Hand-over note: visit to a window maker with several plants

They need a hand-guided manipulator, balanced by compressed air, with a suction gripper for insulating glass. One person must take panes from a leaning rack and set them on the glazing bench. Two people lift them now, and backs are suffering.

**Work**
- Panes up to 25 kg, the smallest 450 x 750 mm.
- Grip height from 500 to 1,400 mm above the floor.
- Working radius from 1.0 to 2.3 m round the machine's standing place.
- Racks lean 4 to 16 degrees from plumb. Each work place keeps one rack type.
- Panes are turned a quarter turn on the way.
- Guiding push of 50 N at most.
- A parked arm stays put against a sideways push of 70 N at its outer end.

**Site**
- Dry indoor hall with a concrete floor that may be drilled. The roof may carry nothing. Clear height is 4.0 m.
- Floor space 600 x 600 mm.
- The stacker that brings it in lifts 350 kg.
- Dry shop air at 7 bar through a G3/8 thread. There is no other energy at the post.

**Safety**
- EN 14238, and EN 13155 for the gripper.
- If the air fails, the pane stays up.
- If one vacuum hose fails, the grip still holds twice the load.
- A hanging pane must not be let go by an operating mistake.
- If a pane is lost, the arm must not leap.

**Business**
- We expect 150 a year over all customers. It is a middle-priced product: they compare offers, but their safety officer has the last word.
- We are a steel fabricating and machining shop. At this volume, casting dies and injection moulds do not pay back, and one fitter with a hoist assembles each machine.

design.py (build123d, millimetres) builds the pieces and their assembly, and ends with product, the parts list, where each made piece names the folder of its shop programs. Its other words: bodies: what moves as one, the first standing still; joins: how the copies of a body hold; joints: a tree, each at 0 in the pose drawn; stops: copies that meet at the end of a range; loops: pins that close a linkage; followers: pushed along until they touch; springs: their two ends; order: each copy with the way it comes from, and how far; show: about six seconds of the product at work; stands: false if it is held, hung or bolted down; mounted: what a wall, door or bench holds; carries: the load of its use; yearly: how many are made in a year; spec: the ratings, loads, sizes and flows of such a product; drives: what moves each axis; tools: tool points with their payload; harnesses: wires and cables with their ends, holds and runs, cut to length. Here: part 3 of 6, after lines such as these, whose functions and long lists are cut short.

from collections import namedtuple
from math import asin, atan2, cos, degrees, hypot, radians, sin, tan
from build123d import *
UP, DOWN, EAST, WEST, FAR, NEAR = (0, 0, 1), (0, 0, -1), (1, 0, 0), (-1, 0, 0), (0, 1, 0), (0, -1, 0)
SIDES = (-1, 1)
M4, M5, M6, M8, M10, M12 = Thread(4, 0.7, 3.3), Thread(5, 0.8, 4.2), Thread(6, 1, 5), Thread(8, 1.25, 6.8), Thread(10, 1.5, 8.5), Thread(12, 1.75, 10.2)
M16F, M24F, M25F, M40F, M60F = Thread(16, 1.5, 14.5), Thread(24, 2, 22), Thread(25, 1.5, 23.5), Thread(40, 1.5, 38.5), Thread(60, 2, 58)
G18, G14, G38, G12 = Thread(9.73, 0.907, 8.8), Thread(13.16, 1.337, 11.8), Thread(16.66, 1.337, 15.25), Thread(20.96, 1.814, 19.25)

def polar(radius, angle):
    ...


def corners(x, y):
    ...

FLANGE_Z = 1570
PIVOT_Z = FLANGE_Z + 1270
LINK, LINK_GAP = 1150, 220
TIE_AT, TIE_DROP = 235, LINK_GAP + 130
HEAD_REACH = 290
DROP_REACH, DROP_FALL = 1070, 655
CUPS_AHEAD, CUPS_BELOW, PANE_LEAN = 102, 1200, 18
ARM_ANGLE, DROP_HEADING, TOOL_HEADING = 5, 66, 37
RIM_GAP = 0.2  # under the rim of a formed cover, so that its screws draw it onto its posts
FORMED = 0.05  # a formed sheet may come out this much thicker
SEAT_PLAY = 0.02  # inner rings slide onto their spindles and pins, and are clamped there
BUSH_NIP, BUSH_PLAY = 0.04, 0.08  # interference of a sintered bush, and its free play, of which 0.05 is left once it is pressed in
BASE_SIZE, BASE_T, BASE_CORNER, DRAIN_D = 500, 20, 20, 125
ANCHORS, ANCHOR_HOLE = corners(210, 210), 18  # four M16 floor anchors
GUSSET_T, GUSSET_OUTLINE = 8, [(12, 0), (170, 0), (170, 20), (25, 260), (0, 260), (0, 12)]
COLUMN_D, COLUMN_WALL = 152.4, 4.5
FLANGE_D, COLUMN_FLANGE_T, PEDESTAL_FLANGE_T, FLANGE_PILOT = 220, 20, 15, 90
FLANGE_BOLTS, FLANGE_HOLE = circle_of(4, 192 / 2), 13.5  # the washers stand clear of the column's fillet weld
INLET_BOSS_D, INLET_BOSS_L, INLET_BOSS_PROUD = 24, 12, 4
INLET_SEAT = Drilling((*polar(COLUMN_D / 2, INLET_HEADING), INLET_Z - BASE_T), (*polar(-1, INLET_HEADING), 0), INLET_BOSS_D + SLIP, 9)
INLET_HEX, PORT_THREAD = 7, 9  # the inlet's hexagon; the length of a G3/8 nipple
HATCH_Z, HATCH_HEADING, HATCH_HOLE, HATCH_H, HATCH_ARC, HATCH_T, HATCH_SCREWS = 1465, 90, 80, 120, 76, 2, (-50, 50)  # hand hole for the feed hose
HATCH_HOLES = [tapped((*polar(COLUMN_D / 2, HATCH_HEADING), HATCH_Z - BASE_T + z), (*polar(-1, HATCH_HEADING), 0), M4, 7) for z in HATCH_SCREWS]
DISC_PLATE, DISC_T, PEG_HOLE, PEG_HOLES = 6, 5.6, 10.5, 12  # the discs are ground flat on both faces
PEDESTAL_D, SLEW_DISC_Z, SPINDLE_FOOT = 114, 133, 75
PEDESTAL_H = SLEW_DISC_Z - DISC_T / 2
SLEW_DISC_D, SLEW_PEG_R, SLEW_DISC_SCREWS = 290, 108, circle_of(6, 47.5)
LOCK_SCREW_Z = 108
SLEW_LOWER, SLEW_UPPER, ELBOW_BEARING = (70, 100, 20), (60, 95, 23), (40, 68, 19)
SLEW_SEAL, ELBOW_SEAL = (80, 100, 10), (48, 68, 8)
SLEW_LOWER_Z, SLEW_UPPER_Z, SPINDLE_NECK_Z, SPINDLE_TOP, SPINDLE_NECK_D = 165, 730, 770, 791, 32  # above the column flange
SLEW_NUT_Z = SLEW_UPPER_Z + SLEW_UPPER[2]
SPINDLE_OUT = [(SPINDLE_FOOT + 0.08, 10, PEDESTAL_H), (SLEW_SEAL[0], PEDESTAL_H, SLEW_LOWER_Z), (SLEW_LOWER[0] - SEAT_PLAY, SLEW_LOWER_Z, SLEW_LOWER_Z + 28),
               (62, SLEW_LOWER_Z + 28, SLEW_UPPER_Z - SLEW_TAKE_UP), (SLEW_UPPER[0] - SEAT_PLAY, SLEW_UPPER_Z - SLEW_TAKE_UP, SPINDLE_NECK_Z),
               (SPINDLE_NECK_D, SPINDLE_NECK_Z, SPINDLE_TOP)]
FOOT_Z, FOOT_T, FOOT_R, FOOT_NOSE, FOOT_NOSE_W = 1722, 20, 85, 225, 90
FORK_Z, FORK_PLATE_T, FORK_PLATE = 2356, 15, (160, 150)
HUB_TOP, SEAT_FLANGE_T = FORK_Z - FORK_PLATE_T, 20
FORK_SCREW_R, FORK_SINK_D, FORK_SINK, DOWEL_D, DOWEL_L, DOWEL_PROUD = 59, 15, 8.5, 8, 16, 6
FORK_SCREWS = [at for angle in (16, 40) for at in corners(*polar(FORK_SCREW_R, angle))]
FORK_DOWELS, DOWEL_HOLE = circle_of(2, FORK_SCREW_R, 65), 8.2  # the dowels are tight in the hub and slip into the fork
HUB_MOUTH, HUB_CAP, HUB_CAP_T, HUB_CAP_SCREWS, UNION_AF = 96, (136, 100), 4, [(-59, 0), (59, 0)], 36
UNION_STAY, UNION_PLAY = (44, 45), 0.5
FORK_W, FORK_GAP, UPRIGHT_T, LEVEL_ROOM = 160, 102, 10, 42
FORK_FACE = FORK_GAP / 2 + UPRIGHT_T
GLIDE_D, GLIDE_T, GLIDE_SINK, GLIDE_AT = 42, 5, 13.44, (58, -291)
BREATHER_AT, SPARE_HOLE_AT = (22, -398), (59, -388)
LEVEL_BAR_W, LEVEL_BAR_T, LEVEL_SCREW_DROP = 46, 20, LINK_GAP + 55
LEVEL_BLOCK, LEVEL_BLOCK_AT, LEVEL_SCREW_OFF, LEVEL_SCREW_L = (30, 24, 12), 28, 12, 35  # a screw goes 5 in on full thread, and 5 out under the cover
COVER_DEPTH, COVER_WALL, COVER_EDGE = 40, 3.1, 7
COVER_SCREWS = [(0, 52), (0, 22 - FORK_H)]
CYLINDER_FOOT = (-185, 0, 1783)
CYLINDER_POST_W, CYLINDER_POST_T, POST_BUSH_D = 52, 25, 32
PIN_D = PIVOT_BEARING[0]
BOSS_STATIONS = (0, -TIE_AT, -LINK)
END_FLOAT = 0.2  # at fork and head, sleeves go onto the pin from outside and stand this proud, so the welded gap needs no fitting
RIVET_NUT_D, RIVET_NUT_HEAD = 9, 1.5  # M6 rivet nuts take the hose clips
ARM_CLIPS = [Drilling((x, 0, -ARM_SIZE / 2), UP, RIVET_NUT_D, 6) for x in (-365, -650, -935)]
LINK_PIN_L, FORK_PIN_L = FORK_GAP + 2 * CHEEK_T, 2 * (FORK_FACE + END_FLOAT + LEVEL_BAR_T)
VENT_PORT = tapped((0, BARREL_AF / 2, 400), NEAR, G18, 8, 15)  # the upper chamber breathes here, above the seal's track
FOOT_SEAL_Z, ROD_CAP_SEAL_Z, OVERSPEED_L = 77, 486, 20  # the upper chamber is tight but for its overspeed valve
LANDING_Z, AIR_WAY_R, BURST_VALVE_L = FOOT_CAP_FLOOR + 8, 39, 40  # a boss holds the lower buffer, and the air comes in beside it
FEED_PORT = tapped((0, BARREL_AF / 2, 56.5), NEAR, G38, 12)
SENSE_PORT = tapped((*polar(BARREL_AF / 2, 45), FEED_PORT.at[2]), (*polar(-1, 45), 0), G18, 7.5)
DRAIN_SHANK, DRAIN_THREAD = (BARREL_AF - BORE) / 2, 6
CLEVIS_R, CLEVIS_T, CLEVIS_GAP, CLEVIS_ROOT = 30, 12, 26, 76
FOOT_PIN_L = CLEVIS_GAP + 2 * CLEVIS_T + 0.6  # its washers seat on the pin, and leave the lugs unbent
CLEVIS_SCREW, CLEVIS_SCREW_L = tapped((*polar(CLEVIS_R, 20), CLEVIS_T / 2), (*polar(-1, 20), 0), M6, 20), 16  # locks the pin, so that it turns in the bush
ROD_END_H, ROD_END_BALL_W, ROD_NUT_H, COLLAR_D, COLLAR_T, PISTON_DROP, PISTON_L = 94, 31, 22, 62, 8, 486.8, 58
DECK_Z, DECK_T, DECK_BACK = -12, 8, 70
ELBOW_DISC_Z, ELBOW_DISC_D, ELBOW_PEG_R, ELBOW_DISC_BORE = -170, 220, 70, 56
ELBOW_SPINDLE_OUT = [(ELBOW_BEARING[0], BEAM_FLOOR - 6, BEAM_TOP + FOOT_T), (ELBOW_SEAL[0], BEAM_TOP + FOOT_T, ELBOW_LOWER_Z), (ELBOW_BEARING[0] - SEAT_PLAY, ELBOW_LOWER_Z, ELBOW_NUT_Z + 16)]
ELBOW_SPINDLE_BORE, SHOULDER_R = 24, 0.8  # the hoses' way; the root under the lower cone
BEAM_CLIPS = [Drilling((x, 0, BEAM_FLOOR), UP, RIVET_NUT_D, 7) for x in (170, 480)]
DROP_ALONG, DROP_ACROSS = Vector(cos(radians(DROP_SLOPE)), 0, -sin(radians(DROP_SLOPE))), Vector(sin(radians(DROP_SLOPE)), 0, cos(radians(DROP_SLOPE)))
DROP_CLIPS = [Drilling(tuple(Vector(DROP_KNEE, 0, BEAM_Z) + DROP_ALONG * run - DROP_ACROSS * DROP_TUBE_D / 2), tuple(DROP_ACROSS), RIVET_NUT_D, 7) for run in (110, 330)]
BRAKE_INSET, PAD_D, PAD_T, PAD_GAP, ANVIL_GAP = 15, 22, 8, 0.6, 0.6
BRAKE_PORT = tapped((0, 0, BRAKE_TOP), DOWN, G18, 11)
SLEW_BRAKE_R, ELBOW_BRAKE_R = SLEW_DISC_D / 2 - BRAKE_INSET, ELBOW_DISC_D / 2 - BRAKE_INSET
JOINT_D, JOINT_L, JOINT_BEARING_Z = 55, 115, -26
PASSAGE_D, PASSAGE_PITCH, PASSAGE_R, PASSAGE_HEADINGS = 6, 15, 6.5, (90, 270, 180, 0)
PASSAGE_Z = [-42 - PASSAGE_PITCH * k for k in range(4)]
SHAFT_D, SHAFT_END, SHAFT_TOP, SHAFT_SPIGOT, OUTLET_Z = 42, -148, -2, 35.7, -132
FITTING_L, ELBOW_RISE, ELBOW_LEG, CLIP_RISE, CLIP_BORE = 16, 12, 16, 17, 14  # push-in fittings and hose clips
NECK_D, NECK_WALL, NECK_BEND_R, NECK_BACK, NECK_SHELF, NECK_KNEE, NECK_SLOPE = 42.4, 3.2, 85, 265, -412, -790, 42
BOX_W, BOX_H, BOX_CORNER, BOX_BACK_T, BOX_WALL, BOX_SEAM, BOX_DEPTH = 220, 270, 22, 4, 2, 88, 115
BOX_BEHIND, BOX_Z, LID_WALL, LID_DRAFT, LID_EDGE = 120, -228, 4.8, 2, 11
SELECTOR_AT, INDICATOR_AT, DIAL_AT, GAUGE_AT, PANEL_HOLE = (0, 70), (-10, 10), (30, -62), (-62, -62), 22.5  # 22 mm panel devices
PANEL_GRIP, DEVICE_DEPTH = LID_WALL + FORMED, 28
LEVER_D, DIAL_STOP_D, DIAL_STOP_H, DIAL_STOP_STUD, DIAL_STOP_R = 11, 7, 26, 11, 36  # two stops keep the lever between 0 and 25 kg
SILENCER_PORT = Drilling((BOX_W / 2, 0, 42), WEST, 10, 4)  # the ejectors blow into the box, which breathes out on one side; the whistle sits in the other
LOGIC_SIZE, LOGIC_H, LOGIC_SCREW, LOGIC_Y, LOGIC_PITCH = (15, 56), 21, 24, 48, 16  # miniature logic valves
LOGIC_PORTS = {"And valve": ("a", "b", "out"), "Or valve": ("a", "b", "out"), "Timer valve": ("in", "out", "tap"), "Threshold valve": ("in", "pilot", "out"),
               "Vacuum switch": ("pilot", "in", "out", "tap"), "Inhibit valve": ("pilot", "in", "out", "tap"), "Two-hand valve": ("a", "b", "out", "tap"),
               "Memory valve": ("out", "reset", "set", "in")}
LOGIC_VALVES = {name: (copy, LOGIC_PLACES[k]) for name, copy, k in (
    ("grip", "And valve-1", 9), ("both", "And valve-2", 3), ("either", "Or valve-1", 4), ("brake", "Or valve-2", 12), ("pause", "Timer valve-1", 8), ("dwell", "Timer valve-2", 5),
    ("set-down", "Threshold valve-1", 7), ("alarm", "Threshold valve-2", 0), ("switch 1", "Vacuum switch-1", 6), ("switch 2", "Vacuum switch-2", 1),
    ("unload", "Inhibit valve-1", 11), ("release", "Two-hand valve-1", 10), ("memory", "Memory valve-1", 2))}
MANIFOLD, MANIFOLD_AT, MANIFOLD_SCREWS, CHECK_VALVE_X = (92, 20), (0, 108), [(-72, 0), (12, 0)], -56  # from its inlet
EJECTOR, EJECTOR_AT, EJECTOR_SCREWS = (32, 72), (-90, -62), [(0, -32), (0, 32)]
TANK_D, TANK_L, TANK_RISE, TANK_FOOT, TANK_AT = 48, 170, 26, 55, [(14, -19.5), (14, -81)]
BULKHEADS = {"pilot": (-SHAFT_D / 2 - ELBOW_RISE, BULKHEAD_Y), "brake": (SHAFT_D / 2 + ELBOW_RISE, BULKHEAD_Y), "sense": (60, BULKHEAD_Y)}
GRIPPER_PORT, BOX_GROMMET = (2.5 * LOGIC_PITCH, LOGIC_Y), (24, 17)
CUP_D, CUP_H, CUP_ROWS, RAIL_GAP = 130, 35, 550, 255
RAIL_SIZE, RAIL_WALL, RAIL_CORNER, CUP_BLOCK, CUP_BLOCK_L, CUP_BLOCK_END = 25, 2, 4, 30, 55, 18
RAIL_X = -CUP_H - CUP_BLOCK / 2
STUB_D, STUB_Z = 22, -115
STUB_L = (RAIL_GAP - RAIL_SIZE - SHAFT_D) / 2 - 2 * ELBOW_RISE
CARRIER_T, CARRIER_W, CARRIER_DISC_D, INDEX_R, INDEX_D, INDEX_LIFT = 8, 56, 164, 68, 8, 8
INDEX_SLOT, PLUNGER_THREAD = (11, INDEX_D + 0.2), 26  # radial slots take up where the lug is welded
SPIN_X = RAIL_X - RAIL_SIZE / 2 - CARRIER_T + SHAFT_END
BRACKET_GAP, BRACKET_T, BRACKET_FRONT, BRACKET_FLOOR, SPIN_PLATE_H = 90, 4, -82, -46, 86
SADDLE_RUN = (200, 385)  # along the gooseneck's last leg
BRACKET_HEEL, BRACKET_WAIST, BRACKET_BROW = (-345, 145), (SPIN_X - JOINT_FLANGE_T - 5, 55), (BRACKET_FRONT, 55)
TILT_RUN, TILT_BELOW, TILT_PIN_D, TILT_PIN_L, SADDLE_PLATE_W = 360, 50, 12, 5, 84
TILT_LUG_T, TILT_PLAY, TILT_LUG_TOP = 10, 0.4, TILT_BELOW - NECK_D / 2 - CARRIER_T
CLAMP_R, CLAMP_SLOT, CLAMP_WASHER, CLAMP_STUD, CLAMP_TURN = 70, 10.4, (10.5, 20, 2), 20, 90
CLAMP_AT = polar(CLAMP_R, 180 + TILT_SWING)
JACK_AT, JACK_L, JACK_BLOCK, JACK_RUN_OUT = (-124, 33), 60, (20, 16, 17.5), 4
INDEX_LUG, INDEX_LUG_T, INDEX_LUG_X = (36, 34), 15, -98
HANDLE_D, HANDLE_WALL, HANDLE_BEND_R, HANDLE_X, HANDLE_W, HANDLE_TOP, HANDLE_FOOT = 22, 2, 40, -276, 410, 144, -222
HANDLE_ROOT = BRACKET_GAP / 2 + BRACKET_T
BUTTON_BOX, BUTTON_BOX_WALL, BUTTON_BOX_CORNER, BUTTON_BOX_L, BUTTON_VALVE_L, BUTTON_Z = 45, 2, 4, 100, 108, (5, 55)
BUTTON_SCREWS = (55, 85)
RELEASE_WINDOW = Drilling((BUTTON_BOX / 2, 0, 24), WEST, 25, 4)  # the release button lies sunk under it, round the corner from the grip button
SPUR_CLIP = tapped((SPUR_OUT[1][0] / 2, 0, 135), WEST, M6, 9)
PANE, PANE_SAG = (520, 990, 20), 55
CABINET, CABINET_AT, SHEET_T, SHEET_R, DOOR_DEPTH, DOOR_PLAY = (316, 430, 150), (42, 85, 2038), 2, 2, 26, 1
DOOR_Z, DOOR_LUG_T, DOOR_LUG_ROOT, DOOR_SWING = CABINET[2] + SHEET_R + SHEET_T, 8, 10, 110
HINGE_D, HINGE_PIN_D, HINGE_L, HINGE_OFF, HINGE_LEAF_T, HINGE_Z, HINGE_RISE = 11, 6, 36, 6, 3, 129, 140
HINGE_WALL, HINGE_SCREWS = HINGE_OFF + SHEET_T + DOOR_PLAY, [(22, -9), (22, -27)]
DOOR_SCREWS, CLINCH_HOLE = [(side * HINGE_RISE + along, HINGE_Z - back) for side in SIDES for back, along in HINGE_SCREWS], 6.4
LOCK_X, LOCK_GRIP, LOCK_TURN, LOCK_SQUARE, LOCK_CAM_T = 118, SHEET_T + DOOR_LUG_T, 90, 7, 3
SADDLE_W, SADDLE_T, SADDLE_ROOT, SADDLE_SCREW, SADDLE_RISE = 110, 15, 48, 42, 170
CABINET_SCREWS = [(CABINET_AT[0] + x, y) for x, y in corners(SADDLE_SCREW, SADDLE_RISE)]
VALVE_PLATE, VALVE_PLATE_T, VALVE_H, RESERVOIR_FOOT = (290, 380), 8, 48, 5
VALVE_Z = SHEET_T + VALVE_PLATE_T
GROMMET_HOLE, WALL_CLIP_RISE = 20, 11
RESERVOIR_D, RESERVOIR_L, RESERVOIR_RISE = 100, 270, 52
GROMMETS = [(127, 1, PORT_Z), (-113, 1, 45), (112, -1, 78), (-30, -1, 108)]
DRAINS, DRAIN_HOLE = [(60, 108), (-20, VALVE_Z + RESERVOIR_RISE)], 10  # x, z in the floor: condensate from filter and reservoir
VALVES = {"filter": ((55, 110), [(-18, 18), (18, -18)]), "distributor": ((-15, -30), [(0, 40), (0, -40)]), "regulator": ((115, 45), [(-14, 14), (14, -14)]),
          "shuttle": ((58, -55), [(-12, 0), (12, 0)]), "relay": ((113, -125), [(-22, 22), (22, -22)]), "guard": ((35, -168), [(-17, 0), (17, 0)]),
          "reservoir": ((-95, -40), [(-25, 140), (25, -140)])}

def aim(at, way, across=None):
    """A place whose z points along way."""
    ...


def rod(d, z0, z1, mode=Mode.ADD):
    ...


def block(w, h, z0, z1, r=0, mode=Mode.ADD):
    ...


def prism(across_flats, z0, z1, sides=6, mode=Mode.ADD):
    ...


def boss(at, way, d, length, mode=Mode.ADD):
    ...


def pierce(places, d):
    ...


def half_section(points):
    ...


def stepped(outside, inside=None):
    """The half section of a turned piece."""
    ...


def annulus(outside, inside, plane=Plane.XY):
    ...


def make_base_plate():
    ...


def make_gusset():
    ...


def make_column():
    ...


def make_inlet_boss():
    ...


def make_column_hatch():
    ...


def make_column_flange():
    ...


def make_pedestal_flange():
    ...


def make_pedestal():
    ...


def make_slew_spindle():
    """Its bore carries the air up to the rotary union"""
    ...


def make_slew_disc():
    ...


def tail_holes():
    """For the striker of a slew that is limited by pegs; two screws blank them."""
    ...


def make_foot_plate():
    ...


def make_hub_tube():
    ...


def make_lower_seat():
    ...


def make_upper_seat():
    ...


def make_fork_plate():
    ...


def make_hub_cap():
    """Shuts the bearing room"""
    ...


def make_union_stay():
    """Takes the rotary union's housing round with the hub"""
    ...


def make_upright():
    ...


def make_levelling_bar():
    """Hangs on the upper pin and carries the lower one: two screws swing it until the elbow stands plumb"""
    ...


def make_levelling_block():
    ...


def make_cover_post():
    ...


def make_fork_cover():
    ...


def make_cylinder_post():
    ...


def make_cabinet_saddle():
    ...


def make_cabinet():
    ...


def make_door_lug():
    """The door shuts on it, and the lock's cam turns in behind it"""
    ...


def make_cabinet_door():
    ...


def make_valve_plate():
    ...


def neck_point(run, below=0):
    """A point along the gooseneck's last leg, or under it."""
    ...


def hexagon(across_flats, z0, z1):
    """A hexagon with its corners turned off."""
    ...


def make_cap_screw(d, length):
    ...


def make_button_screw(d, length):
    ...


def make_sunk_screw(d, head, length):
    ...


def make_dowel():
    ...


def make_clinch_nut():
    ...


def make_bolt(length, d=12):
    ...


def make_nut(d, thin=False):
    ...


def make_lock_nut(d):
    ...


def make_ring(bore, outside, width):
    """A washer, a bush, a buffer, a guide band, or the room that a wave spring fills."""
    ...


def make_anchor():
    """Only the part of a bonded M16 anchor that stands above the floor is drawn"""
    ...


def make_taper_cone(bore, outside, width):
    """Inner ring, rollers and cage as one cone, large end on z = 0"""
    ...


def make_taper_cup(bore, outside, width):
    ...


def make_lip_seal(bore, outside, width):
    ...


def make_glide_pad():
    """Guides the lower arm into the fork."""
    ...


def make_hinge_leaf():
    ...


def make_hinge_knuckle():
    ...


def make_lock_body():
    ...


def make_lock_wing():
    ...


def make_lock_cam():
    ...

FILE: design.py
def make_passage_plug():
    with BuildPart() as piece:
        revolve(stepped([(PASSAGE_D + 0.03, 0, 6)]), Axis.Z)
    return piece.part


def make_brake_pad():
    with BuildPart() as piece:
        rod(PAD_D - 0.2, 0, PAD_T)
    return piece.part


# ================================================================ bought air parts
def socket(at, way, hose, length=12):
    """A push-in port."""
    boss(at, way, hose + 5, length)
    boss(Vector(at) + Vector(way) * (length - 1), way, hose + 0.2, 1, Mode.SUBTRACT)


def make_fitting(thread, hose):
    with BuildPart() as piece:
        rod(thread.d, -0.6 * thread.d, 0)
        add(hexagon(round(thread.d + 2.5), 0, 6))
        rod(hose + 4, 6, FITTING_L)
        Hole((hose - 1.5) / 2)
    return piece.part


def make_elbow_fitting(hose, ways=(EAST,)):
    """A swivelling G1/8 push-in elbow, or a tee."""
    with BuildPart() as piece:
        rod(G18.d, -5.5, 0)
        add(hexagon(12, 0, 5))
        rod(hose + 5.5, 5, ELBOW_RISE + hose / 2 + 3)
        for way in ways:
            boss((0, 0, ELBOW_RISE), way, hose + 4, ELBOW_LEG)
        for way in ways:
            boss((0, 0, ELBOW_RISE), way, hose - 1.5, ELBOW_LEG, Mode.SUBTRACT)
        rod(5, -5.5, ELBOW_RISE + 3, Mode.SUBTRACT)
    return piece.part


def make_inlet():
    """G3/8 double nipple with a push-in port at its back."""
    with BuildPart() as piece:
        rod(13, -18, -8)
        rod(G38.d, -8, INLET_HEX + PORT_THREAD)
        add(hexagon(22, 0, INLET_HEX))
        Hole(3.25)
    return piece.part


def make_shut_off_valve():
    """Slid back, its sleeve shuts the supply and vents the feed; a padlock through the eye keeps it there."""
    with BuildPart() as piece:
        add(hexagon(22, 0, 11))
        rod(18, 11, 46)
        revolve(stepped([(27, 22, 44)]), Axis.Z)  # sleeve
        add(hexagon(19, 46, 52))
        rod(12, 52, 70)  # coupling plug
        boss((13, -1.5, 16.5), FAR, 10, 3)
        boss((13, -1.5, 16.5), FAR, 6, 3, Mode.SUBTRACT)
        rod(G38.d, 0, PORT_THREAD + 1, Mode.SUBTRACT)
        Hole(3.25)
    return piece.part


def make_flow_fuse(size, length, nipple, bore):
    """A poppet that too fast a flow shuts; it is drawn open"""
    with BuildPart() as piece:
        rod(size.d, -nipple, 0)
        add(hexagon(round(size.d + 7), 0, length))
        rod(size.d, length - nipple - 1, length, Mode.SUBTRACT)
        Hole(bore / 2)
    return piece.part


def make_vent_throttle():
    with BuildPart() as piece:
        rod(G38.d, -PORT_THREAD, 0)
        add(hexagon(22, 0, 7))
        rod(19, 7, 24)  # sintered sleeve
        add(hexagon(10, 24, 27))  # the needle's lock nut
        rod(6, 27, 33)
        rod(9, -PORT_THREAD, 20, Mode.SUBTRACT)
    return piece.part


def make_fill_throttle():
    with BuildPart() as piece:
        rod(G38.d, -PORT_THREAD, 0)
        add(hexagon(19, 0, THROTTLE_L))
        ports_and_screws("fill")
        Hole(FILL_ORIFICE / 2)
    return piece.part


def make_drain_nipple():
    with BuildPart() as piece:
        rod(G18.d, -DRAIN_SHANK - DRAIN_THREAD, 0)
        add(hexagon(14, 0, 4))
        Hole(3)
    return piece.part


def make_whistle():
    with BuildPart() as piece:
        rod(G18.d, -PORT_L, 0)
        add(hexagon(17, 0, 6))
        rod(14, 6, 30)
        rod(10, 10, 30, Mode.SUBTRACT)
        boss((0, 0, 15), EAST, 6, 8, Mode.SUBTRACT)  # mouth
        Hole(1.25)
    return piece.part


def make_check_valve():
    with BuildPart() as piece:
        rod(G18.d, -8, 0)
        add(hexagon(14, 0, CHECK_VALVE_L))
        ports_and_screws("check")
    return piece.part


def make_bulkhead():
    with BuildPart() as piece:
        rod(G18.d, -BULKHEAD_L, 0)
        add(hexagon(14, 0, 4))
        ports_and_screws("pilot line")
        Hole(1.25)
    return piece.part


def make_vacuum_tank():
    with BuildPart() as piece:
        boss((-TANK_L / 2, 0, TANK_RISE), EAST, TANK_D, TANK_L)
        fillet(piece.edges().filter_by(GeomType.CIRCLE), 8)
        for side in SIDES:
            boss((side * TANK_FOOT, 0, 0), UP, 16, 10)
            boss((side * TANK_FOOT, 0, 0), UP, M5.d, 10, Mode.SUBTRACT)
        ports_and_screws("tank 1")
    return piece.part


def make_silencer():
    with BuildPart() as piece:
        rod(G18.d, -5.5, 0)
        add(hexagon(19, 0, 6))
        rod(17, 6, 24)
        fillet(piece.edges().sort_by(Axis.Z)[-1], 3)
        rod(6, -5.5, 20, Mode.SUBTRACT)
    return piece.part


def make_silencer_nut():
    with BuildPart() as piece:
        add(hexagon(14, 0, 3.5))
        Hole(G18.d / 2)
    return piece.part


def make_breather():
    """A filter on an M6 stud, sheltered in the fork"""
    with BuildPart() as piece:
        rod(M6.d, -8, 0)
        block(26, 22, 0, 2 * ELBOW_RISE, 4)
        socket((13, 0, ELBOW_RISE), EAST, 8)
        boss((0, 0, ELBOW_RISE), EAST, 6.5, 30, Mode.SUBTRACT)
        rod(16, 6, 2 * ELBOW_RISE, Mode.SUBTRACT)  # the sintered disc is drawn as an open way
    return piece.part


def make_vent_plug():
    with BuildPart() as piece:
        rod(G18.d, -6, 0)
        prism(5, -6, 0, mode=Mode.SUBTRACT)  # the sintered disc is drawn as an open way
    return piece.part


def make_hose_clip(bore):
    """A lined clip on an M6 stud."""
    with BuildPart() as piece:
        rod(M6.d, -6, 0)
        prism(10, 0, CLIP_RISE - bore / 2)
        boss((-6, 0, CLIP_RISE), EAST, bore + 5, 12)
        boss((-6, 0, CLIP_RISE), EAST, bore, 12, Mode.SUBTRACT)
    return piece.part


def make_cabinet_clip():
    with BuildPart() as piece:
        block(25, 25, 0, 3.5, 2)
        boss((-5, 0, WALL_CLIP_RISE), EAST, CLIP_BORE + 3, 10)
        boss((-5, 0, WALL_CLIP_RISE), EAST, CLIP_BORE - 1, 10, Mode.SUBTRACT)
    return piece.part


def make_grommet(hole, bore, wall=SHEET_T):
    r = hole / 2
    with BuildPart() as piece:
        revolve(half_section([(bore / 2, 3), (r + 3, 3), (r + 3, 0), (r, 0), (r, -wall), (r + 1.5, -wall), (r - 1, -wall - 4), (bore / 2, -wall - 4)]), Axis.Z)
    return piece.part


def make_hose_bush():
    """A split rubber bush that grips the hoses where they leave the elbow spindle"""
    r, grip = ELBOW_SPINDLE_BORE / 2, 6.5
    with BuildPart() as piece:
        revolve(half_section([(grip, -1), (r - 2, 3), (r + 3, 3), (r + 3, 0), (r, 0), (r, -9), (r - 1, -10), (grip, -10)]), Axis.Z)
    return piece.part


def make_union_rotor():
    with BuildPart() as piece:
        rod(G12.d, -12, 0)
        add(hexagon(27, 0, 10))
        rod(20, 10, 40)
        Hole(4.5)
    return piece.part


def make_union_housing():
    with BuildPart() as piece:
        block(UNION_AF, UNION_AF, 10.5, 62, 4)
        boss((-UNION_AF / 2, 0, UNION_OUTLET), EAST, G18.d, 8, Mode.SUBTRACT)
        rod(20.06, 10.5, 40.5, Mode.SUBTRACT)
        rod(9, 40, 54, Mode.SUBTRACT)
        boss((0, 0, UNION_OUTLET), WEST, 6.5, 40, Mode.SUBTRACT)
    return piece.part


# Push-in ports of the bought valves: root, direction, hose. Each takes one hose; a tap is a second mouth of the outlet
UNION_OUTLET, PORT_L, MID, PORT_PITCH = 48, 12, VALVE_H / 2, 10
RELAY_THREADS = {"in": ((-30, 0, MID), WEST), "out": ((0, 0, VALVE_H), UP), "vent": ((0, -30, MID), NEAR)}  # G3/8
THROTTLE_L, FILL_ORIFICE, PILOTED_H, CHECK_VALVE_L, BULKHEAD_L = 8, 2.1, 46, 10, 14
PANEL_PORT_Z = 4 - DEVICE_DEPTH


def in_a_row(names, z=LOGIC_H, way=UP):
    return {name: ((0, PORT_PITCH * (k - (len(names) - 1) / 2), z), way, 4) for k, name in enumerate(names)}


PORTS = {
    "filter": {"in": ((25, 0, MID), EAST, 8), "out": ((-25, 0, MID), WEST, 8), "drain": ((0, -112, MID), UP, 4)},
    "distributor": {"in": ((0, 51, MID), FAR, 8), "store": ((0, 27, VALVE_H), UP, 8), "tool": ((0, 8, VALVE_H), UP, 8), "regulator": ((0, -10, VALVE_H), UP, 4),
                    "guard": ((0, -26, VALVE_H), UP, 4), "relay": ((0, -47, MID), NEAR, 8)},
    "regulator": {"in": ((0, 20, MID), FAR, 4), "out": ((0, -20, MID), NEAR, 4)},
    "shuttle": {"empty": ((18, 0, MID), EAST, 4), "loaded": ((0, 0, VALVE_H), UP, 4), "out": ((0, -9, MID), NEAR, 4), "guard": ((-18, 0, MID), WEST, 4)},
    "relay": {"pilot": ((0, 32, VALVE_H - 2), UP, 4)},
    "guard": {"in": ((-6, 0, VALVE_H), UP, 4), "demand": ((6, 0, VALVE_H), UP, 4), "out": ((23, 0, MID), EAST, 4)},
    "reservoir": {"in": ((0, RESERVOIR_L / 2, RESERVOIR_RISE), FAR, 8), "drain": ((5, -RESERVOIR_L / 2 - 5, RESERVOIR_RISE), EAST, 4)},
    "blocker": {"in": ((15, 0, 20), EAST, 8), "pilot": ((15, 0, 36), EAST, 4)},
    "fill": {"in": ((0, 0, THROTTLE_L), UP, 8)},
    "lowering": {"out": ((15, 0, 20), EAST, 8)},
    "supply": {"in": ((0, 0, 0), DOWN, 8), **{name: ((-12 * k, 0, LOGIC_H), UP, 4) for k, name in enumerate(("right", "left", "dial", "memory"))}},
    "check": {"out": ((0, 0, CHECK_VALVE_L), UP, 4)},
    "ejector": {"in": ((8, 21, LOGIC_H), UP, 4), "through": ((-6, 21, LOGIC_H), UP, 4), "blow": ((-6, 9, LOGIC_H), UP, 4),
                "vacuum 1": ((0, -4, LOGIC_H), UP, 6), "vacuum 2": ((0, -20, LOGIC_H), UP, 6)},
    "selector": in_a_row(("out", "in"), PANEL_PORT_Z, DOWN),
    "indicator": in_a_row(("in",), PANEL_PORT_Z, DOWN),
    "gauge": in_a_row(("needle 2", "needle 1"), PANEL_PORT_Z, DOWN),
    "dial": {name: ((x, 22, -21), FAR, 4) for name, x in (("out", -11), ("in", 0), ("tap", 11))},
    **{f"tank {k}": {name: ((x, 0, TANK_D), UP, d) for name, x, d in (("ejector", -56, 6), ("switch", -40, 4), ("gauge", -18, 4), ("cups", 66, 6))} for k in (1, 2)},
    **{f"{side} buttons": in_a_row(("grip", "in", "release"), BUTTON_VALVE_L) for side in ("right", "left")},
    **{f"{line} line": {"outside": ((0, 0, 0), UP, 4), "inside": ((0, 0, -BULKHEAD_L), DOWN, 4)} for line in BULKHEADS},
    **{name: in_a_row(LOGIC_PORTS[copy[:-2]]) for name, (copy, _) in LOGIC_VALVES.items()},
}


def ports_and_screws(valve):
    for port in PORTS[valve].values():
        socket(*port)
    if valve in VALVES:
        pierce(VALVES[valve][1], 5.5)


def make_filter_regulator():
    with BuildPart() as piece:
        block(50, 50, 0, VALVE_H, 4)
        boss((0, -25, MID), NEAR, 42, 80)  # bowl
        fillet(piece.edges().sort_by(Axis.Y)[0], 12)
        boss((0, -105, MID), NEAR, 12, 14)  # drain
        boss((0, 25, MID), FAR, 32, 48)  # knob
        rod(12, VALVE_H, VALVE_H + 8)
        rod(40, VALVE_H + 8, VALVE_H + 28)  # gauge
        ports_and_screws("filter")
    return piece.part


def make_distributor():
    with BuildPart() as piece:
        block(30, 94, 0, VALVE_H, 2)
        boss((0, 47, MID), FAR, 22, 4)  # check valve
        boss((15, 28, MID), EAST, 16, 22)  # safety valve
        ports_and_screws("distributor")
    return piece.part


def make_guard_valve():
    with BuildPart() as piece:
        block(46, 24, 0, VALVE_H, 2)
        ports_and_screws("guard")
    return piece.part


def make_precision_regulator():
    with BuildPart() as piece:
        block(40, 40, 0, VALVE_H, 3)
        rod(28, VALVE_H, VALVE_H + 25)
        rod(8, VALVE_H + 25, VALVE_H + 35)
        rod(26, VALVE_H + 35, VALVE_H + 48)
        ports_and_screws("regulator")
    return piece.part


def make_shuttle_valve():
    with BuildPart() as piece:
        block(36, 18, 0, VALVE_H, 2)
        ports_and_screws("shuttle")
    return piece.part


def make_relay():
    with BuildPart() as piece:
        block(60, 60, 0, VALVE_H, 4)
        boss((0, 30, MID), FAR, 46, 8)  # diaphragm dome
        for at, way in RELAY_THREADS.values():
            boss(at, -Vector(way), G38.d, PORT_THREAD + 1, Mode.SUBTRACT)
        ports_and_screws("relay")
    return piece.part


def make_reservoir():
    with BuildPart() as piece:
        boss((0, -RESERVOIR_L / 2, RESERVOIR_RISE), FAR, RESERVOIR_D, RESERVOIR_L)
        fillet(piece.edges().filter_by(GeomType.CIRCLE), 20)
        block(62, RESERVOIR_L + 22, 0, RESERVOIR_FOOT, 4)
        boss((0, -RESERVOIR_L / 2, RESERVOIR_RISE), NEAR, 14, 10)  # drain
        ports_and_screws("reservoir")
    return piece.part


def piloted_valve(name):
    rod(G38.d, -PORT_THREAD, 0)
    add(hexagon(22, 0, 7))
    block(30, 26, 7, PILOTED_H, 4)
    ports_and_screws(name)
    rod(8, -PORT_THREAD, 24, Mode.SUBTRACT)
    boss((0, 0, 20), EAST, 6.5, 30, Mode.SUBTRACT)


def make_blocking_valve():
    with BuildPart() as piece:
        piloted_valve("blocker")
        rod(12, PILOTED_H, PILOTED_H + 6)  # bleed button
    return piece.part


def make_lowering_valve():
    with BuildPart() as piece:
        piloted_valve("lowering")
        rod(G18.d, PILOTED_H - 8, PILOTED_H, Mode.SUBTRACT)  # pilot port
    return piece.part


def make_logic_valve(kind):
    with BuildPart() as piece:
        block(*LOGIC_SIZE, 0, LOGIC_H, 1.5)
        for port in in_a_row(LOGIC_PORTS[kind]).values():
            socket(*port)
        pierce([(0, side * LOGIC_SCREW) for side in SIDES], 4.5)
    return piece.part


def make_manifold():
    with BuildPart() as piece:
        with BuildSketch():
            with Locations((sum(x for x, _ in MANIFOLD_SCREWS) / 2, 0)):
                RectangleRounded(*MANIFOLD, 2)
        extrude(amount=LOGIC_H)
        ports_and_screws("supply")
        boss((CHECK_VALVE_X, 0, LOGIC_H), DOWN, G18.d, 10, Mode.SUBTRACT)
        pierce(MANIFOLD_SCREWS, 4.5)
    return piece.part


def make_ejector():
    with BuildPart() as piece:
        block(*EJECTOR, 0, LOGIC_H, 3)
        ports_and_screws("ejector")
        pierce(EJECTOR_SCREWS, 4.5)
    return piece.part


def panel_neck(grip, body_d, depth):
    """The M22 x 1 neck of a panel device, and its body behind the lid."""
    rod(22, -grip - 8, 0)
    rod(body_d, -depth, -grip - 8)


def make_selector():
    with BuildPart() as piece:
        rod(34, 0, 8)
        rod(18, 8, 38)
        rod(26, 38, 62)
        fillet(piece.edges().sort_by(Axis.Z)[-1], 4)
        panel_neck(LID_WALL, 20, DEVICE_DEPTH)
        ports_and_screws("selector")
    return piece.part


def make_indicator():
    with BuildPart() as piece:
        rod(38, 0, 10)
        rod(28, 10, 32)
        fillet(piece.edges().sort_by(Axis.Z)[-1], 10)
        panel_neck(LID_WALL, 16, DEVICE_DEPTH)
        ports_and_screws("indicator")
    return piece.part


def make_gauge():
    with BuildPart() as piece:
        rod(46, 0, 16)
        chamfer(piece.edges().sort_by(Axis.Z)[-1], 1.5)
        rod(40, 14, 16, Mode.SUBTRACT)
        panel_neck(LID_WALL, 20, DEVICE_DEPTH)
        ports_and_screws("gauge")
    return piece.part


def make_load_regulator():
    """It comes through the lid from behind."""
    with BuildPart() as piece:
        block(44, 44, -DEVICE_DEPTH, -PANEL_GRIP, 6)
        rod(22, -PANEL_GRIP, 9)
        rod(8, 9, 26)
        with Locations((4, 0, 20)):
            Box(2, 8, 12, mode=Mode.SUBTRACT)  # flat for the lever's set screw
        ports_and_screws("dial")
    return piece.part


def make_dial_lever():
    with BuildPart() as piece:
        rod(30, 12, 32)
        fillet(piece.edges().sort_by(Axis.Z)[-1], 4)
        boss((0, 0, 24), WEST, LEVER_D, 58)
        fillet(piece.edges().sort_by(Axis.X)[0], 4)
        rod(8, 12, 26, Mode.SUBTRACT)
        boss((0, 0, 20), EAST, M6.d, 15, Mode.SUBTRACT)
    return piece.part


def make_dial_stop():
    with BuildPart() as piece:
        revolve(stepped([(M4.d, -DIAL_STOP_STUD, 0), (DIAL_STOP_D, 0, DIAL_STOP_H)]), Axis.Z)
    return piece.part


def make_panel_nut():
    with BuildPart() as piece:
        add(hexagon(28, 0, 5))
        Hole(11)
    return piece.part


def make_button_valve():
    """Two normally shut valves on one supply hose: a button sends air, so a lost hose gives no command."""
    size = BUTTON_BOX - 2 * BUTTON_BOX_WALL
    with BuildPart() as piece:
        with BuildSketch():
            with Locations((0.25, 0)):
                RectangleRounded(size - 0.5, size - 0.5, 4)
        extrude(amount=BUTTON_VALVE_L)
        rod(22, -6, 0)  # grip
        fillet(piece.edges().group_by(Axis.Z)[0], 2)
        extrude(annulus(31, 26), -6)
        well = (size / 2 - 6, 0, RELEASE_WINDOW.at[2])
        boss(well, EAST, RELEASE_WINDOW.d, 6, Mode.SUBTRACT)
        boss(well, EAST, 20, 5.5)  # release
        for z in BUTTON_SCREWS:
            boss((size / 2, 0, z), WEST, M5.d, 12, Mode.SUBTRACT)
        ports_and_screws("left buttons")
    return piece.part


def make_plunger_body():
    with BuildPart() as piece:
        add(hexagon(19, 0, 9))
        rod(M16F.d, -PLUNGER_THREAD, 0)
        Hole(INDEX_D / 2)
    return piece.part


def make_plunger_pin():
    tip = -PLUNGER_THREAD - INDEX_LIFT
    with BuildPart() as piece:
        revolve(half_section([(0, tip), (3, tip), (INDEX_D / 2 - 0.04, tip + 1), (INDEX_D / 2 - 0.04, 9), (8, 9), (8, 20), (15.5, 25), (15.5, 30), (10, 33), (0, 33)]), Axis.Z)
    return piece.part


def make_cup():
    r = CUP_D / 2
    with BuildPart() as piece:
        with BuildSketch(Plane.XZ):
            with BuildLine():
                Polyline((36, 18), (5, 18), (5, 7), (r - 22, 7), (r - 8, 0), (r, 0), (r, 2.5))
                RadiusArc((36, 18), (r, 2.5), 45)
            make_face()
        revolve(axis=Axis.Z)
    return piece.part


def make_cup_plate():
    with BuildPart() as piece:
        revolve(half_section([(3, 18), (35, 18), (35, 22), (14, 27), (3, 27)]), Axis.Z)
        add(hexagon(22, 27, CUP_H))
        rod(G14.d, CUP_H, CUP_H + 9)
        rod(6, 18, CUP_H + 9, Mode.SUBTRACT)
    return piece.part


def make_pane():
    """Two 4 mm panes on a spacer, drawn as one slab"""
    with BuildPart() as piece:
        block(PANE[0], PANE[1], 0, PANE[2])
    return piece.part


# ================================================================ places
def spot(frame, *point):
    return [round(v, 3) for v in (frame * Pos(*point)).position]


def heading(frame, way):
    return [round(v, 6) for v in (frame * Pos(*way)).position - frame.position]


def beside(side, inner, t):
    """Stands a flat piece upright, with its inner face this far from the middle plane."""
    return Pos(0, inner + t if side > 0 else -inner, 0) * Rot(90, 0, 0)


def outward(side, y):
    return aim((0, side * y, 0), (0, side, 0))


def seated(hole, across=None):
    """On the mouth of a hole."""
    return aim(hole.at, -Vector(hole.along), across)


def rod_pin(angle):
    """From the cylinder's foot pin to its rod pin, with the arms at this angle."""
    x, z = polar(TIE_AT, 180 - angle)
    return Vector(x, 0, PIVOT_Z - TIE_DROP + z) - Vector(CYLINDER_FOOT)


FLIP = Rot(180, 0, 0)
FLANGE, FORK = Pos(0, 0, FLANGE_Z), Pos(0, 0, PIVOT_Z)
ARMS = [Pos(0, 0, PIVOT_Z - drop) * Rot(0, ARM_ANGLE, 0) for drop in (0, LINK_GAP)]
PIVOTS = [Pos((frame * Pos(x, 0, 0)).position) for frame in ARMS for x in BOSS_STATIONS]  # fork, tie, head: upper, then lower
TIE, HEAD = PIVOTS[1], PIVOTS[2]
ROD_PIN = TIE * Pos(0, 0, -TIE_DROP)
CYLINDER = Pos(CYLINDER_FOOT) * Rot(0, degrees(atan2(rod_pin(ARM_ANGLE).X, rod_pin(ARM_ANGLE).Z)), 0)
ROD = CYLINDER * Pos(0, 0, rod_pin(ARM_ANGLE).length)
PISTON = ROD * Pos(0, 0, -PISTON_DROP)
ELBOW = HEAD * Pos(-HEAD_REACH, 0, 0)
DROP = ELBOW * Rot(0, 0, DROP_HEADING)
SWIVEL = DROP * Pos(DROP_REACH, 0, -DROP_FALL)
TOOL = SWIVEL * Rot(0, 0, TOOL_HEADING - DROP_HEADING)
BOX = TOOL * aim((-BOX_BEHIND, 0, BOX_Z), WEST, NEAR)
PANEL = BOX * Pos(0, 0, BOX_DEPTH + FORMED)
DIAL = PANEL * Pos(*DIAL_AT) * Rot(0, 0, 36)
GRIPPER = TOOL * Pos(CUPS_AHEAD, 0, -CUPS_BELOW) * Rot(0, PANE_LEAN, 0)
SPIN = GRIPPER * aim((SPIN_X, 0, 0), WEST, UP)
HOUSINGS, SHAFTS = (SWIVEL, SPIN), (TOOL, SPIN)
PLUNGER = GRIPPER * aim((INDEX_LUG_X, -INDEX_R, 0), WEST, UP)
BUTTONS = [GRIPPER * aim((HANDLE_X - 12, side * (HANDLE_W - HANDLE_D - BUTTON_BOX) / 2, z), EAST, UP) for side, z in zip(SIDES, BUTTON_Z)]
SPUR = GRIPPER * aim((HANDLE_X + HANDLE_D / 2, 0, HANDLE_FOOT), EAST, UP)
STUBS = [GRIPPER * aim((RAIL_X, side * (RAIL_GAP - RAIL_SIZE) / 2, STUB_Z), (0, -side, 0), UP) for side in SIDES]
CUPS = corners(RAIL_GAP / 2, CUP_ROWS / 2)
BELLY_SLOPE = degrees(atan2(BRACKET_HEEL[1] - BRACKET_WAIST[1], BRACKET_WAIST[0] - BRACKET_HEEL[0]))
SADDLE_MIDDLE = neck_point(sum(SADDLE_RUN) / 2, NECK_D / 2 + CARRIER_T)
CALIPERS = [FLANGE * Pos(SLEW_BRAKE_R, 0, SLEW_DISC_Z), DROP * aim((-ELBOW_BRAKE_R, 0, ELBOW_DISC_Z), DOWN, WEST)]
TILT_AT = neck_point(TILT_RUN, TILT_BELOW)
TILT = TOOL * Pos(TILT_AT[0], 0, TILT_AT[1]) * Rot(0, NECK_SLOPE, 0)
TILT_FACES = [(-1, BRACKET_GAP / 2 - TILT_PLAY), (1, BRACKET_GAP / 2)]
JACK = TILT * Pos(*JACK_AT, TILT_LUG_TOP)
CLAMP_SEAT = TILT * aim((CLAMP_AT[0], HANDLE_ROOT, CLAMP_AT[1]), FAR, EAST)
CLAMP = CLAMP_SEAT * Pos(0, 0, CLAMP_WASHER[2])
BURST_VALVE = CYLINDER * seated(FEED_PORT, DOWN)
SENSE_ELBOW, OVERSPEED_VALVE = CYLINDER * seated(SENSE_PORT, DOWN), CYLINDER * seated(VENT_PORT, EAST)
VENT_ELBOW = OVERSPEED_VALVE * Pos(0, 0, OVERSPEED_L) * Rot(0, 0, 15)
CLEVIS_LUGS = [CYLINDER * beside(side, CLEVIS_GAP / 2, CLEVIS_T) * Rot(0, 0, 180) for side in SIDES]
CLEVIS_SCREWS = [lug * seated(CLEVIS_SCREW) * Pos(0, 0, (PIN_D - SEAT_PLAY) / 2 + CLEVIS_SCREW_L - CLEVIS_R) for lug in CLEVIS_LUGS]
LOGIC = BOX * Pos(0, 0, BOX_BACK_T)
TANKS = [LOGIC * Pos(*at) for at in TANK_AT]
BULKHEAD_PLACES, BOX_GLAND = [BOX * Pos(*at) * FLIP for at in BULKHEADS.values()], BOX * Pos(*GRIPPER_PORT) * FLIP
CASE = aim(CABINET_AT, FAR, WEST)
HINGES = [CASE * aim((-CABINET[0] / 2 - HINGE_WALL, side * HINGE_RISE, HINGE_Z), FAR, EAST) for side in SIDES]
LOCK = CASE * Pos(LOCK_X, 0, DOOR_Z)
LOCK_CAM = LOCK * Pos(0, 0, -LOCK_GRIP - LOCK_CAM_T)
RELAY = CASE * Pos(*VALVES["relay"][0], VALVE_Z)
VALVE_PLACES = {
    **{name: CASE * Pos(*at, VALVE_Z) for name, (at, _) in VALVES.items()}, "blocker": BURST_VALVE * Pos(0, 0, BURST_VALVE_L),
    "fill": RELAY * aim(*RELAY_THREADS["in"]), "lowering": RELAY * aim(*RELAY_THREADS["out"], NEAR),
    "supply": LOGIC * Pos(*MANIFOLD_AT), "check": LOGIC * Pos(*MANIFOLD_AT) * Pos(CHECK_VALVE_X, 0, LOGIC_H), "ejector": LOGIC * Pos(*EJECTOR_AT),
    "selector": PANEL * Pos(*SELECTOR_AT) * Rot(0, 0, 90), "indicator": PANEL * Pos(*INDICATOR_AT), "gauge": PANEL * Pos(*GAUGE_AT), "dial": DIAL,
    "tank 1": TANKS[0], "tank 2": TANKS[1], "right buttons": BUTTONS[0], "left buttons": BUTTONS[1],
    **{f"{line} line": place for line, place in zip(BULKHEADS, BULKHEAD_PLACES)}, **{name: LOGIC * place for name, (_, place) in LOGIC_VALVES.items()}}
VENT_THROTTLE, LOWERING_TEE = RELAY * aim(*RELAY_THREADS["vent"]), VALVE_PLACES["lowering"] * Pos(0, 0, PILOTED_H)
GROMMET_PLACES = [CASE * aim((x, side * CABINET[1] / 2, z), (0, side, 0)) for x, side, z in GROMMETS]
DRAIN_PLACES = [CASE * aim((x, SHEET_T - CABINET[1] / 2, z), FAR) for x, z in DRAINS]
CABINET_CLIP = CASE * aim((SHEET_T - CABINET[0] / 2, 85, 128), EAST, FAR)
UNION = FLANGE * Pos(0, 0, SPINDLE_TOP)
UNION_FITTING = UNION * aim((-UNION_AF / 2, 0, UNION_OUTLET), WEST)
INLET = Pos(0, 0, BASE_T) * seated(INLET_SEAT, DOWN) * Pos(0, 0, INLET_BOSS_PROUD)
SPINDLE_FITTING = FLANGE * Pos(0, 0, SPINDLE_OUT[0][1]) * FLIP
FORK_FACES = [FORK * aim((0, side * FORK_FACE, 0), (0, side, 0), (-side, 0, 0)) for side in SIDES]
LEVELLERS = [face * aim((0, -LEVEL_SCREW_DROP, LEVEL_SCREW_OFF), (side, 0, 0), FAR) for face in FORK_FACES for side in SIDES]
GLIDES = [face * Pos(side * GLIDE_AT[0], GLIDE_AT[1], -UPRIGHT_T) * FLIP for side, face in zip(SIDES, FORK_FACES)]
BREATHER = FORK_FACES[1] * Pos(*BREATHER_AT, -UPRIGHT_T) * Rot(0, 0, -20) * FLIP
PINS = [(PIVOTS[0], FORK_PIN_L), (PIVOTS[3], FORK_PIN_L), *((PIVOTS[k], LINK_PIN_L + 2 * END_FLOAT) for k in (2, 5)),
        *((place, LINK_PIN_L) for place in (PIVOTS[1], PIVOTS[4], ROD_PIN)), (CYLINDER, FOOT_PIN_L)]
CLIP_SEATS = [*(ARMS[0] * seated(hole, WEST) for hole in ARM_CLIPS), *(DROP * seated(hole, EAST) for hole in BEAM_CLIPS), *(DROP * seated(hole, DROP_ALONG) for hole in DROP_CLIPS)]
CLIPS = [seat * Pos(0, 0, RIVET_NUT_HEAD) for seat in CLIP_SEATS]
ELBOW_LID = ELBOW * Pos(0, 0, DECK_Z + DECK_T)
SILENCERS = [BOX * Rot(0, 0, turn) * seated(SILENCER_PORT) for turn in (0, 180)]
HOSE_BUSH = DROP * Pos(0, 0, ELBOW_SPINDLE_OUT[0][1]) * FLIP
LOOP_CLIP = SPUR * seated(SPUR_CLIP, NEAR)
INLETS = [[frame * aim((-JOINT_D / 2, 0, z), WEST, FAR) for z in PASSAGE_Z] for frame in HOUSINGS]

OUTLETS = [[frame * aim((*polar(SHAFT_D / 2, angle), OUTLET_Z), (*polar(1, angle), 0), across if angle % 180 else UP) for angle in PASSAGE_HEADINGS] for frame, across in zip(SHAFTS, (WEST, DOWN))]
SPARE_PORTS = [*INLETS[1][2:], *OUTLETS[1][2:]]
SIGNAL_INLETS, SIGNAL_OUTLETS = [*INLETS[0][:2], INLETS[0][3]], [*OUTLETS[0][:2], OUTLETS[0][3] * Rot(0, 0, 90)]
BRAKE_FITTINGS = [frame * seated(BRAKE_PORT, FAR) for frame in CALIPERS]
STUB_ELBOWS = [stub * Pos(0, 0, STUB_L) for stub in STUBS]

if __name__ == "__main__":
    def each(piece, places):
        return [place * piece for place in places]

    def logic_valves(kind):
        return each(make_logic_valve(kind), [LOGIC * place for copy, place in LOGIC_VALVES.values() if copy.startswith(kind)])

    assembly = Compound(children=[
        Location() * make_base_plate(),  # Base plate-1
        Pos(0, 0, BASE_T) * make_column(),  # Column-1
        *each(make_gusset(), [Rot(0, 0, 45 + 90 * k) * Pos(COLUMN_D / 2, GUSSET_T / 2, BASE_T) * Rot(90, 0, 0) for k in range(4)]),  # Gusset
        FLANGE * Pos(0, 0, -COLUMN_FLANGE_T) * make_column_flange(),  # Column flange-1
        *each(make_anchor(), [Pos(x, y, 45) for x, y in ANCHORS]),  # Anchor
        *each(make_ring(17, 30, 3), [Pos(x, y, BASE_T) for x, y in ANCHORS]),  # Anchor washer
        *each(make_nut(16), [Pos(x, y, BASE_T + 3) for x, y in ANCHORS]),  # Anchor nut
        INLET * Pos(0, 0, -INLET_BOSS_L) * make_inlet_boss(),  # Inlet boss-1
        Pos(0, 0, HATCH_Z) * Rot(0, 0, HATCH_HEADING - HATCH_ARC / 2) * make_column_hatch(),  # Column hatch-1
        *each(make_button_screw(4, 6), [Pos(0, 0, BASE_T) * seated(hole) * Pos(0, 0, HATCH_T) for hole in HATCH_HOLES]),  # Hatch screw
        INLET * make_inlet(),  # Air inlet-1
        INLET * Pos(0, 0, INLET_HEX) * make_shut_off_valve(),  # Shut-off valve-1
        FLANGE * make_pedestal_flange(),  # Pedestal flange-1
        FLANGE * make_pedestal(),  # Pedestal-1
        FLANGE * make_slew_spindle(),  # Slew spindle-1
        FLANGE * aim((0, -SPINDLE_OUT[0][0] / 2 - 20, LOCK_SCREW_Z), NEAR) * make_bolt(20),  # Spindle screw-1
        SPINDLE_FITTING * make_fitting(G12, 8),  # Spindle fitting-1
        *each(make_bolt(55), [FLANGE * Pos(x, y, PEDESTAL_FLANGE_T) for x, y in FLANGE_BOLTS]),  # Flange bolt
        *each(make_ring(13, 24, 2.5), [FLANGE * Pos(x, y, -COLUMN_FLANGE_T) * FLIP for x, y in FLANGE_BOLTS]),  # Flange washer
        *each(make_nut(12), [FLANGE * Pos(x, y, -COLUMN_FLANGE_T - 2.5) * FLIP for x, y in FLANGE_BOLTS]),  # Flange nut
        FLANGE * Pos(0, 0, PEDESTAL_H) * make_slew_disc(),  # Slew disc-1
        *each(make_cap_screw(6, 16), [FLANGE * Pos(x, y, PEDESTAL_H + DISC_T) for x, y in SLEW_DISC_SCREWS]),  # Slew disc screw
        FLANGE * Pos(0, 0, SLEW_LOWER_Z - 14) * make_lip_seal(*SLEW_SEAL),  # Slew seal-1
        FLANGE * Pos(0, 0, SLEW_LOWER_Z) * make_taper_cone(*SLEW_LOWER),  # Lower slew cone-1
        FLANGE * Pos(0, 0, SLEW_LOWER_Z) * make_taper_cup(*SLEW_LOWER),  # Lower slew race-1
        FLANGE * Pos(0, 0, SLEW_NUT_Z) * FLIP * make_taper_cone(*SLEW_UPPER),  # Upper slew cone-1
        FLANGE * Pos(0, 0, SLEW_NUT_Z) * FLIP * make_taper_cup(*SLEW_UPPER),  # Upper slew race-1
        FLANGE * Pos(0, 0, SLEW_NUT_Z) * make_lock_nut(60),  # Slew nut-1
        UNION * make_union_rotor(),  # Union rotor-1
        UNION * make_union_housing(),  # Union housing-1

        Pos(0, 0, FOOT_Z) * make_foot_plate(),  # Foot plate-1
        *each(make_cap_screw(6, 12), [Pos(0, 0, FOOT_Z) * seated(hole) for hole in tail_holes()]),  # Tail screw
        Pos(0, 0, FOOT_Z + FOOT_T) * make_hub_tube(),  # Hub tube-1
        FLANGE * Pos(0, 0, SLEW_LOWER_Z) * make_lower_seat(),  # Lower seat-1
        FLANGE * Pos(0, 0, SLEW_UPPER_Z) * make_upper_seat(),  # Upper seat-1
        Pos(0, 0, HUB_TOP) * make_fork_plate(),  # Fork plate-1
        *each(make_dowel(), [Pos(x, y, HUB_TOP + DOWEL_PROUD - DOWEL_L) for x, y in FORK_DOWELS]),  # Fork dowel
        *each(make_cap_screw(8, 20), [Pos(x, y, FORK_Z - FORK_SINK) for x, y in FORK_SCREWS]),  # Fork screw
        Pos(0, 0, FORK_Z) * make_hub_cap(),  # Hub cap-1
        aim((UNION_AF / 2 + UNION_PLAY, 0, FORK_Z + HUB_CAP_T + UNION_STAY[1] / 2), EAST, FAR) * make_union_stay(),  # Union stay-1
        *each(make_cap_screw(6, 12), [Pos(x, y, FORK_Z + HUB_CAP_T) for x, y in HUB_CAP_SCREWS]),  # Hub cap screw
        *each(make_upright(), [face * Pos(0, 0, -UPRIGHT_T) for face in FORK_FACES]),  # Upright
        *each(make_glide_pad(), GLIDES),  # Glide pad
        *each(make_sunk_screw(6, GLIDE_SINK, 12), [place * Pos(0, 0, GLIDE_T) for place in GLIDES]),  # Glide screw
        *each(make_levelling_bar(), [face * Pos(0, 0, END_FLOAT) for face in FORK_FACES]),  # Levelling bar
        *each(make_levelling_block(), [place * Pos(0, 0, LEVEL_BLOCK_AT) for place in LEVELLERS]),  # Levelling block
        *each(make_bolt(LEVEL_SCREW_L), [place * Pos(0, 0, LEVEL_BAR_W / 2 + LEVEL_SCREW_L) for place in LEVELLERS]),  # Levelling screw
        *each(make_nut(12, thin=True), [place * Pos(0, 0, LEVEL_BLOCK_AT + LEVEL_BLOCK[2]) for place in LEVELLERS]),  # Levelling nut
        *each(make_cover_post(), [face * Pos(*at) for face in FORK_FACES for at in COVER_SCREWS]),  # Cover post
        *each(make_fork_cover(), [face * Pos(0, 0, RIM_GAP) for face in FORK_FACES]),  # Fork cover
        *each(make_button_screw(5, 12), [face * Pos(*at, RIM_GAP + COVER_DEPTH + FORMED) for face in FORK_FACES for at in COVER_SCREWS]),  # Cover screw
        Pos(CYLINDER_FOOT) * beside(1, -CYLINDER_POST_T / 2, CYLINDER_POST_T) * make_cylinder_post(),  # Cylinder post-1
        Pos(CYLINDER_FOOT) * outward(1, -CYLINDER_POST_T / 2) * make_ring(PIN_D - SEAT_PLAY + BUSH_PLAY, POST_BUSH_D + BUSH_NIP, CYLINDER_POST_T),  # Post bush-1

        *each(make_cabinet_saddle(), [Pos(0, 0, CABINET_AT[2] + side * SADDLE_RISE - SADDLE_T / 2) for side in SIDES]),  # Cabinet saddle
        CASE * make_cabinet(),  # Cabinet-1
        CASE * Pos(0, 0, SHEET_T) * make_valve_plate(),  # Valve plate-1
        *each(make_cap_screw(8, 20), [CASE * Pos(x, y, VALVE_Z) for x, y in CABINET_SCREWS]),  # Cabinet screw
        CASE * Pos(0, 0, DOOR_Z) * FLIP * make_cabinet_door(),  # Cabinet door-1
        CASE * Pos(CABINET[0] / 2 - SHEET_T - DOOR_LUG_ROOT, 0, DOOR_Z - LOCK_GRIP) * Rot(0, 0, 90) * make_door_lug(),  # Door lug-1
        *each(make_hinge_leaf(), HINGES),  # Hinge leaf
        *each(make_hinge_knuckle(), HINGES),  # Hinge knuckle
        LOCK * make_lock_body(),  # Lock body-1
        LOCK * make_lock_wing(),  # Lock wing-1
        LOCK_CAM * make_lock_cam(),  # Lock cam-1
        LOCK_CAM * FLIP * make_button_screw(5, 10),  # Cam screw-1
        *each(make_clinch_nut(), [CASE * aim((SHEET_T - CABINET[0] / 2, y, z), EAST) for y, z in DOOR_SCREWS]),  # Clinch nut
        *each(make_button_screw(5, 10), [CASE * aim((-CABINET[0] / 2 - HINGE_LEAF_T, y, z), WEST) for y, z in DOOR_SCREWS]),  # Door screw
        GROMMET_PLACES[0] * make_grommet(GROMMET_HOLE, 8.5),  # Feed grommet-1
        *each(make_grommet(GROMMET_HOLE, CLIP_BORE), GROMMET_PLACES[1:3]),  # Grommet
        GROMMET_PLACES[3] * make_grommet(GROMMET_HOLE, 4.5),  # Signal grommet-1
        *each(make_fitting(G18, 4), DRAIN_PLACES),  # Drain fitting
        *each(make_silencer_nut(), [place * Pos(0, 0, -SHEET_T) * FLIP for place in DRAIN_PLACES]),  # Drain nut
        CABINET_CLIP * make_cabinet_clip(),  # Cabinet clip-1
        VALVE_PLACES["filter"] * make_filter_regulator(),  # Filter regulator-1
        VALVE_PLACES["distributor"] * make_distributor(),  # Distributor-1
        VALVE_PLACES["regulator"] * make_precision_regulator(),  # Precision regulator-1
